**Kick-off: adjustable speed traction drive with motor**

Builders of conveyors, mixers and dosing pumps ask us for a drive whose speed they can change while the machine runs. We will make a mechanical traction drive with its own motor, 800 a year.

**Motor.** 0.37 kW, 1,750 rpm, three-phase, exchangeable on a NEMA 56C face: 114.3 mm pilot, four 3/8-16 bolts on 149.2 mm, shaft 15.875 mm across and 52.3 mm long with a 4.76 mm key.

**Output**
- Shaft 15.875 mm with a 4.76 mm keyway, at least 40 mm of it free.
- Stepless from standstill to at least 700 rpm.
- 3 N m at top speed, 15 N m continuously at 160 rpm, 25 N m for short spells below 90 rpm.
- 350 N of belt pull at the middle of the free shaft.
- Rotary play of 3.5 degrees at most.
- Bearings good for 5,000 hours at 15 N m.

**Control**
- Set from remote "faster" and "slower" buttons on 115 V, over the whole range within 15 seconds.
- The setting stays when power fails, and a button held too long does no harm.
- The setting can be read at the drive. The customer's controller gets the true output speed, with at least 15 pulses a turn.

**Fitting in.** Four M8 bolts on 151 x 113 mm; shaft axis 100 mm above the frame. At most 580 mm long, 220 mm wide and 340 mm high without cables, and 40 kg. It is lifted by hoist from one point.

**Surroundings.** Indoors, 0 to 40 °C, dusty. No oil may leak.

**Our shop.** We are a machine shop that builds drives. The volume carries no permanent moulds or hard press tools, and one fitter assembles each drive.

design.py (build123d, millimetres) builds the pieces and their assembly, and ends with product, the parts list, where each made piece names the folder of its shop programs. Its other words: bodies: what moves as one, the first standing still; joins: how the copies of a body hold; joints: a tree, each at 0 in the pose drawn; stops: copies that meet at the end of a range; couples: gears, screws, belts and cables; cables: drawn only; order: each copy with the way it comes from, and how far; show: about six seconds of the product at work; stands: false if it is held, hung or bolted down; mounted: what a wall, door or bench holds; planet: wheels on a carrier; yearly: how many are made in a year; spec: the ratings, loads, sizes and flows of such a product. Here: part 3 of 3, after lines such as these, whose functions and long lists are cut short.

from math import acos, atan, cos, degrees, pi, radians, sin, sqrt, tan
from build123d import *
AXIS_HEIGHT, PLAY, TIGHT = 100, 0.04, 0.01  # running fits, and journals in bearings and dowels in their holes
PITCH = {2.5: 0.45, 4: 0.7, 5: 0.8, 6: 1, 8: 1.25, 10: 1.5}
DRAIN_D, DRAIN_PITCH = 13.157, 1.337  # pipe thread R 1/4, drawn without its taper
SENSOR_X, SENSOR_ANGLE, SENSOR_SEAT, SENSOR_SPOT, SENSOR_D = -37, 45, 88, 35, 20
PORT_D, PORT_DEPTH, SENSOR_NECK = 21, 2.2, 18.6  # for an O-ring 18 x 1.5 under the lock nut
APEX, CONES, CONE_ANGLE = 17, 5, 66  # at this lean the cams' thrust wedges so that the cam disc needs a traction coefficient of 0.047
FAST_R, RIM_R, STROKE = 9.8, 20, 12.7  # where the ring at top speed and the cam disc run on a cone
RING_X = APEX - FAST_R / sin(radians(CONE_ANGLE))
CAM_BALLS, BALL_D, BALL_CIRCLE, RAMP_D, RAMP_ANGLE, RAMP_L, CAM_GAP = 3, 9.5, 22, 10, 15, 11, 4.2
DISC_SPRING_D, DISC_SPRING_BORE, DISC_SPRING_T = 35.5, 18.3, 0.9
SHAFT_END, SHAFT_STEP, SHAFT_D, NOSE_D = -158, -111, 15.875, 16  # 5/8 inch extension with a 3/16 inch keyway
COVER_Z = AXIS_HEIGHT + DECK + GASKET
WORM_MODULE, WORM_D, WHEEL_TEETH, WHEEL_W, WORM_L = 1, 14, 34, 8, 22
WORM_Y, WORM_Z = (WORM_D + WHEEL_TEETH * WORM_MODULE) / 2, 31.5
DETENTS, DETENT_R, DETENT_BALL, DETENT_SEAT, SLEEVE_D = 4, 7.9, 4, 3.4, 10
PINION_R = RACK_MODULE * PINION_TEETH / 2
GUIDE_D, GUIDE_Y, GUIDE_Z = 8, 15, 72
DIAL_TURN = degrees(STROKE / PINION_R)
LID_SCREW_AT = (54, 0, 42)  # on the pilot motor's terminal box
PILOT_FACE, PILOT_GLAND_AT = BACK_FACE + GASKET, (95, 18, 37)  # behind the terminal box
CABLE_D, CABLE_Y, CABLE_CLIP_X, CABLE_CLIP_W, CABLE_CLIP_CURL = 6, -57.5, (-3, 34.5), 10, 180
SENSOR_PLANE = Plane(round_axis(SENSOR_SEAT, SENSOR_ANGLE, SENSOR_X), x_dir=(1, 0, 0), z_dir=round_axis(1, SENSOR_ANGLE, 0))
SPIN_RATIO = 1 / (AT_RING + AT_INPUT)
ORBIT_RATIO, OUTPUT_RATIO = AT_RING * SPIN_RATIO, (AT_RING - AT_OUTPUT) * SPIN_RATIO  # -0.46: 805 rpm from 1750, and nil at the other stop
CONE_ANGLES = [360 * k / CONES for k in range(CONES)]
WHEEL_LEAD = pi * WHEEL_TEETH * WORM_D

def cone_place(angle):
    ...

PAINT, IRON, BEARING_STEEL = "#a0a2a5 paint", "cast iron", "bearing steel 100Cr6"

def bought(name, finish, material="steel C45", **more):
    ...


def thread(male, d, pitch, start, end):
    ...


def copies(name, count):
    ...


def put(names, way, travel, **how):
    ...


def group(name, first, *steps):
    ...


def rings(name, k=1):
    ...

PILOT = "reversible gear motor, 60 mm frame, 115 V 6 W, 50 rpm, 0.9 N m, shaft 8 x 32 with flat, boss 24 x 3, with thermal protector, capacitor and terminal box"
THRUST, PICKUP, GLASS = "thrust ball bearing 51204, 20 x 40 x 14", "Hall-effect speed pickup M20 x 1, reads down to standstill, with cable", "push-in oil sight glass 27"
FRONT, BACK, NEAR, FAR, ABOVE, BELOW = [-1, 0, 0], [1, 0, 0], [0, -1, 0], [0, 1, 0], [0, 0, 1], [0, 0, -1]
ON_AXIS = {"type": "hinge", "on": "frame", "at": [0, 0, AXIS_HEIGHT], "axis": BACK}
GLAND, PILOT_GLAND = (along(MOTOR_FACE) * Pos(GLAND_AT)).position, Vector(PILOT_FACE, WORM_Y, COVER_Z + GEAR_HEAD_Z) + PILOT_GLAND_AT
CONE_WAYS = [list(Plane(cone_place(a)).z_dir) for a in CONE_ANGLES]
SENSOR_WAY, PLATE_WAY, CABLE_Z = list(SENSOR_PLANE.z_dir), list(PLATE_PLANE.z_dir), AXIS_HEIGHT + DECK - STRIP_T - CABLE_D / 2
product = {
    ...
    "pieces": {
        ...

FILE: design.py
        "Pilot motor": bought(PILOT, "#303032 paint", "aluminium A380", grams=1200, threads=[
            thread(False, 12, 1.5, PILOT_GLAND_AT, list(Vector(PILOT_GLAND_AT) - (0, 12, 0))), thread(False, 2.5, PITCH[2.5], LID_SCREW_AT, list(Vector(LID_SCREW_AT) - (0, 0, 8)))]),
        "Pilot shaft": bought(PILOT, "bright steel"),
        **{name: bought(THRUST, "ground steel", BEARING_STEEL) for name in ("Thrust shaft washer", "Thrust balls", "Thrust housing washer")},

        **{name: bought(f"rotary shaft seal {size} x 7, type A, nbr", "grey rubber", "rubber NBR") for name, size in (("Output seal", "17 x 30"), ("Input seal", "25 x 40"), ("Worm seal", "10 x 26"))},
        "Input circlip": bought("bore circlip DIN 472 47 x 1.75, groove 49.5 x 1.85", "blackened steel", "spring steel", flexible=True),
        "Output circlip": bought("bore circlip DIN 472 40 x 1.75, groove 42.5 x 1.85", "blackened steel", "spring steel", flexible=True),
        "Worm circlip": bought("bore circlip DIN 472 26 x 1.2, groove 27.2 x 1.3", "blackened steel", "spring steel", flexible=True),
        "Cam circlip": bought("shaft circlip DIN 471 16 x 1, groove 15.2 x 1.1", "blackened steel", "spring steel", flexible=True),
        "Clutch circlip": bought("shaft circlip DIN 471 10 x 1, groove 9.6 x 1.1", "blackened steel", "spring steel", flexible=True),
        "Disc spring": bought(f"disc spring DIN 2093 C, {DISC_SPRING_D} x {DISC_SPRING_BORE} x {DISC_SPRING_T}, 830 N", "blackened steel", "spring steel", flexible=True),
        "Cam key": bought("parallel key DIN6885 A 5 x 5 x 16, steel C45", "bright steel"),
        "Disc key": bought("parallel key DIN6885 A 6 x 6 x 14, steel C45", "bright steel"),
        "Rubber plug": bought("rubber blanking plug 10", "black rubber", "rubber NBR"),
        "Eye bolt": bought("lifting eye bolt JIS B 1168 M10, 150 kg", PAINT, "mild steel S235", threads=[thread(True, 10, 1.5, [0, 0, 0], [0, 0, -17])]),
        "Breather": bought("breather cap M10", "black plastic", "PA6", threads=[thread(True, 10, 1.5, [0, 0, 0], [0, 0, -12])]),
        "Drain plug": bought("magnetic square head plug R 1/4", PAINT, threads=[thread(True, DRAIN_D, DRAIN_PITCH, [0, 0, 2], [0, 0, -9])]),
        "Sensor": bought(PICKUP, "stainless steel", "stainless steel 304", threads=[thread(True, SENSOR_D, 1, [0, 0, a], [0, 0, b]) for a, b in ((11, 1), (-PORT_DEPTH - 1, -19))]),
        "Sensor boot": bought(PICKUP, "black rubber", "rubber NBR"),
        "Lock nut": bought("slotted lock nut KM4, M20 x 1", "zinc steel", threads=[thread(False, SENSOR_D, 1, [0, 0, 0], [0, 0, 6])]),
        "Oil gauge": bought(GLASS, "aluminium", "aluminium 6061-T6"),
        "Gauge sleeve": bought(GLASS, "black rubber", "rubber NBR"),
        "Gauge window": bought(GLASS, "clear", "glass")},
    "bodies": {
        "frame": ["Base-1"],
        "input": ["Motor shaft-1", "Motor key-1", "Motor set screw-1", "Input shaft-1", *copies("Input bearing inner", 2), "Thrust shaft washer-1", "Disc key-1", "Input disc-1"],
        "retainer": ["Cone retainer-1"],
        **{f"cone {k + 1}": [name] for k, name in enumerate(copies("Cone", CONES))},
        "output": ["Output shaft-1", *copies("Output bearing inner", 2), "Spring seat-1", "Disc spring-1", "Cam key-1", "Output cam-1", "Cam cage-1", *copies("Cam ball", CAM_BALLS), "Cam disc-1", "Cam circlip-1"],
        # at the stops, or when the stub is turned by hand, the cup slips on the clutch balls
        "worm": ["Worm shaft-1", "Front worm bearing inner-1", "Rear worm bearing inner-1",
                 "Clutch hub-1", *copies("Clutch spring", DETENTS), *copies("Clutch ball", DETENTS), "Clutch cup-1", "Clutch circlip-1", "Clutch set screw-1", "Pilot shaft-1"],
        "dial": ["Dial spindle-1", "Spindle O-ring-1", "Worm wheel-1", "Wheel pin-1", "Dial-1", "Dial washer-1", "Dial screw-1"],
        "ring": ["Rack holder-1", "Ring pin-1", "Control ring-1", "Rack-1", *copies("Spring pin", 2), *copies("Small washer", 2), *copies("Rack screw", 2)]},
    "joins": [
        *[[name, "Output shaft-1", "press"] for name in copies("Output bearing inner", 2)],
        *[[name, "Input shaft-1", "press"] for name in copies("Input bearing inner", 2)],
        *[[f"{end} worm bearing inner-1", "Worm shaft-1", "press"] for end in ("Front", "Rear")],
        ["Gauge sleeve-1", "Case-1", "press"], ["Sensor boot-1", "Sensor-1", "press"], ["Output seal-1", "Bearing cover-1", "press"], ["Input seal-1", "Input housing-1", "press"], ["Worm seal-1", "Control cover-1", "press"],
        ["Rubber plug-1", "Input housing-1", "press"], ["Ring pin-1", "Rack holder-1", "press"], ["Index pin-1", "Control cover-1", "press"],
        *[[pin, "Case-1", "press"] for pin in copies("Cover dowel", 2)],
        *[[pin, name, "press"] for pin in copies("Spring pin", 2) for name in ("Rack-1", "Rack holder-1")],
        *[[pin, name, "press"] for pin in copies("Spring pin", 4)[2:] for name in ("Spindle bridge-1", "Control cover-1")],
        *[["Wheel pin-1", name, "press"] for name in ("Worm wheel-1", "Dial spindle-1")]],
    "joints": [
        {"name": "motor", "moves": "input", **ON_AXIS},
        {"name": "orbit", "moves": "retainer", **ON_AXIS},
        *[{"name": f"spin {k + 1}", "type": "hinge", "on": "retainer", "moves": f"cone {k + 1}", "at": list(cone_place(a).position), "axis": CONE_WAYS[k]} for k, a in enumerate(CONE_ANGLES)],
        {"name": "output", "moves": "output", **ON_AXIS},
        {"name": "pilot", "type": "hinge", "on": "frame", "moves": "worm", "at": [0, WORM_Y, COVER_Z + WORM_Z], "axis": BACK, "range": [-DIAL_TURN * WHEEL_TEETH, 0]},
        {"name": "dial", "type": "hinge", "on": "frame", "moves": "dial", "at": [0, 0, COVER_Z], "axis": ABOVE, "range": [-DIAL_TURN, 0]},
        {"name": "ring", "type": "slide", "on": "frame", "moves": "ring", "at": [RING_X, 0, AXIS_HEIGHT + GUIDE_Z], "axis": BACK, "range": [-STROKE, 0]}],
    "stops": [{"joint": "ring", "at": -STROKE, "between": ["Rack holder-1", "Stop bolt-1"]}, {"joint": "ring", "at": 0, "between": ["Rack holder-1", "Stop bolt-2"]}],
    "couples": [
        *[{"follows": f"spin {k + 1}", "drive": "motor", "ratio": -SPIN_RATIO, "between": [name, "Input disc-1"], "friction": True, "planet": True} for k, name in enumerate(copies("Cone", CONES))],
        {"follows": "orbit", "drive": "motor", "ratio": ORBIT_RATIO, "between": ["Cone-1", "Control ring-1"], "friction": True, "planet": True},
        {"follows": "output", "drive": "motor", "ratio": OUTPUT_RATIO, "between": ["Cam disc-1", "Cone-1"], "friction": True, "planet": True},
        {"follows": "dial", "drive": "pilot", "ratio": 1 / WHEEL_TEETH, "between": ["Worm wheel-1", "Worm shaft-1"]},  # at 4 degrees of lead it locks itself and keeps the speed setting
        {"follows": "ring", "drive": "dial", "ratio": radians(PINION_R), "between": ["Rack-1", "Dial spindle-1"]}],
    "cables": [{"d": CABLE_D, "finish": "grey rubber", "through": [
        ["frame", list(SENSOR_PLANE.offset(18).origin + (0, 0, AXIS_HEIGHT)), SENSOR_WAY],
        ["frame", [-29.5, -77, CABLE_Z + 4.5], [0.75, 0.5, 0.4]], ["frame", [-18, -64, CABLE_Z + 1.5], [0.6, 0.7, -0.3]],  # an even bow from the boot to the first clip
        *[["frame", [x, CABLE_Y, CABLE_Z], BACK] for x in (CABLE_CLIP_X[0] - CABLE_CLIP_W / 2, CABLE_CLIP_X[1] + CABLE_CLIP_W)],
        ["frame", [63, -39, CABLE_Z + 4], [0, 1, 0.2]], ["frame", [67, 0, CABLE_Z + 9], FAR], ["frame", [67, 40, CABLE_Z + 9], FAR],
        ["frame", [67, 92, 140], BELOW], ["frame", [80, 92, 60], BELOW], ["frame", [80, 130, CABLE_D / 2], FAR]]},  # on to the user's speed controller, which feeds the pickup
        {"d": CABLE_D, "finish": "black rubber", "through": [  # faster, slower, neutral and earth from that controller, which has their fuse
            ["frame", [100, 130, CABLE_D / 2], NEAR], ["frame", [100, 92, 60], ABOVE], ["frame", [120, 84, 190], ABOVE], ["frame", [PILOT_GLAND.X - 5, 82, 240], ABOVE],
            ["frame", list(PILOT_GLAND + (0, 22, 0)), NEAR], ["frame", list(PILOT_GLAND), NEAR]]},
        {"d": 9, "finish": "black rubber", "through": [  # three phases and earth from the user's starter, which has their fuses and overload relay
            ["frame", [GLAND.X - 60, GLAND.Y, 4.5], BACK], ["frame", [GLAND.X, GLAND.Y, GLAND.Z - 25], ABOVE], ["frame", list(GLAND), ABOVE]]}],
    "order": [
        group("case", "Case-1", put("Base-1", BELOW, 20), put(copies("Foot washer", 4), BELOW, 15), put(copies("Foot bolt", 4), BELOW, 30), put("Drain plug-1", NEAR, 15),
              put(["Oil gauge-1", "Gauge sleeve-1", "Gauge window-1"], NEAR, 15), put("Nameplate-1", PLATE_WAY, 10), put(copies("Plate screw", 2), PLATE_WAY, 10)),
        {"put": ["@case"]},
        put("Control ring-1", FRONT, 80),
        group("holder", "Rack holder-1", put("Ring pin-1", FRONT, 50), put(copies("Spring pin", 2), ABOVE, 10), put("Rack-1", ABOVE, 15), put(copies("Small washer", 2), ABOVE, 5), put(copies("Rack screw", 2), ABOVE, 20)),
        put("@holder", ABOVE, 45), put(copies("Guide shaft", 2), FRONT, 125),
        group("output shaft", "Output shaft-1", put(rings("Output bearing"), FRONT, 90), put("Bearing spacer-1", BACK, 95), put(rings("Output bearing", 2), BACK, 85)),
        group("output", "Output housing-1", put("Output circlip-1", BACK, 10), put("@output shaft", FRONT, 115),
              put("Spring seat-1", BACK, 70), put("Disc spring-1", BACK, 70), put("Cam key-1", ABOVE, 10),
              put("Output cam-1", BACK, 65), put("Cam cage-1", BACK, 45), put(copies("Cam ball", CAM_BALLS), BACK, 15), put("Cam disc-1", BACK, 40), put("Cam circlip-1", BACK, 25)),
        put("Case gasket-1", FRONT, 10), put("@output", FRONT, 80),
        put(copies("Spring washer", 8), FRONT, 5), put(copies("Bolt", 8), FRONT, 25),
        group("bearing cover", "Bearing cover-1", put("Output seal-1", FRONT, 12), put("Cover O-ring-1", BACK, 10)),
        put("Shim-1", FRONT, 70), put("@bearing cover", FRONT, 75),
        put(copies("Spring washer", 20)[16:], FRONT, 10), put(copies("Bolt", 20)[16:], FRONT, 30),
        # with the open end of the case up, the cones are lowered onto the output shaft's nose and the cam disc
        group("cones", "Cone retainer-1", put("Input disc-1", BACK, 10), *[put(name, way, 25) for name, way in zip(copies("Cone", CONES), CONE_WAYS)]),
        put("@cones", BACK, 75),
        group("input shaft", "Input shaft-1", put("Motor set screw-1", ABOVE, 10), put(rings("Input bearing"), FRONT, 70), put(rings("Input bearing", 2), BACK, 20)),
        group("input", "Input housing-1", put("Input seal-1", BACK, 75), put("@input shaft", BACK, 115), put("Input circlip-1", BACK, 15),
              put(["Thrust housing washer-1", "Thrust balls-1", "Thrust shaft washer-1"], FRONT, 40), put("Disc key-1", ABOVE, 10)),
        put("Case gasket-2", BACK, 10), put("@input", BACK, 55),
        *[{"put": copies(name, 16)[k:k + 4], "path": [[22, 0, 0], [0, y, 0]]} for name in ("Spring washer", "Bolt") for k, y in ((8, -70), (12, 70))],
        group("worm", "Worm shaft-1", put(rings("Front worm bearing"), FRONT, 40), put(rings("Rear worm bearing"), BACK, 25)),
        group("spindle", "Dial spindle-1", put("Worm wheel-1", ABOVE, 50), put("Wheel pin-1", FRONT, 25), put("Spindle O-ring-1", ABOVE, 12)),
        # worm, wheel, pinion and clutch are packed with traction grease
        group("control", "Control cover-1", put(copies("Spring pin", 4)[2:], BELOW, 25), put("@worm", FRONT, 105), put("Worm circlip-1", FRONT, 30), put("Worm seal-1", FRONT, 30),
              put("@spindle", BELOW, 55, lead=WHEEL_LEAD, at=[0, 0, COVER_Z]), put("Spindle bridge-1", BELOW, 25),
              put(copies("Small washer", 4)[2:], BELOW, 15), put(copies("Bridge screw", 2), BELOW, 25),
              put("Index pin-1", ABOVE, 10), put("Dial-1", ABOVE, 10), put("Dial washer-1", ABOVE, 5), put("Dial screw-1", ABOVE, 20)),
        put(copies("Cover dowel", 2), ABOVE, 15), put(copies("Cable clip", 2), ABOVE, 15), put("Cover gasket-1", ABOVE, 15), put("@control", ABOVE, 20),
        put([*copies("Cover screw", 2), "Long cover screw-1", "Tower screw-1"], ABOVE, 90),
        group("clutch", "Clutch hub-1", put(copies("Clutch spring", DETENTS), FRONT, 20), put(copies("Clutch ball", DETENTS), FRONT, 12), put("Clutch cup-1", FRONT, 10), put("Clutch circlip-1", FRONT, 10)),
        group("pilot motor", ["Pilot motor-1", "Pilot shaft-1"], put("@clutch", FRONT, 30), put("Clutch set screw-1", NEAR, 12), put("Pilot gland-1", FAR, 15), put("Lid screw-1", ABOVE, 25)),
        put("Pilot gasket-1", BACK, 10), put("@pilot motor", BACK, 35), put(copies("Pilot screw", 4), BACK, 125),  # the stub is turned until the worm's tongue enters the cup
        put("Breather-1", ABOVE, 45), put("Lock washer-5", ABOVE, 5), put("Eye bolt-1", ABOVE, 25),  # the breather's hole is the filler for 0.33 l of traction fluid
        group("sensor", ["Sensor-1", "Sensor boot-1"], put("Sensor O-ring-1", SENSOR_WAY, 25)),
        put("@sensor", SENSOR_WAY, 55), put("Lock nut-1", SENSOR_WAY, 25),
        group("motor", ["Motor-1", "Motor shaft-1"], put("Motor key-1", ABOVE, 10), put("Cable gland-1", BELOW, 15)),
        put("@motor", BACK, 60), put("Rubber plug-1", FAR, 50),  # first the motor's set screw is tightened through the plug's hole
        *[{"put": copies(name, 4)[k:k + 2], "path": [[-26, 0, 0], [0, y, 0]]} for name in ("Lock washer", "Motor bolt") for k, y in ((0, 50), (2, -50))],
        # the stop bolts go in with thread sealant and are set with the drive running, the front one until the output stands still
        put(copies("Stop bolt", 2), FAR, 40), put(copies("Stop nut", 2), FAR, 10)],
    "show": [{"move": {"motor": 1080}, "seconds": 2.5, "steady": True},
             {"move": {"motor": 1440, "pilot": -0.6 * DIAL_TURN * WHEEL_TEETH}, "seconds": 1.5, "steady": True},
             {"move": {"motor": 1800, "pilot": 0}, "seconds": 1.5, "steady": True},
             {"move": {"motor": 2160}, "seconds": 1, "steady": True}],
    "spec": {"volts": 230, "watts": 370, "size": [519, None, 301], "mates": [["Input housing-1", "PCD 149.2"]],
             "loads": [{"joint": "output", "newton_metres": 30}, {"on": "Output shaft-1", "newtons": 400, "way": BELOW, "at": [SHAFT_END + 24, 0, AXIS_HEIGHT]}, {"on": "Eye bolt-1", "newtons": 330, "way": ABOVE}],
             "work": [{"drive": "pilot", "by": "motor", "out": "ring", "travel": STROKE, "newtons": 300, "rated": 900}]},
    "stands": False, "mounted": ["Base-1"]}
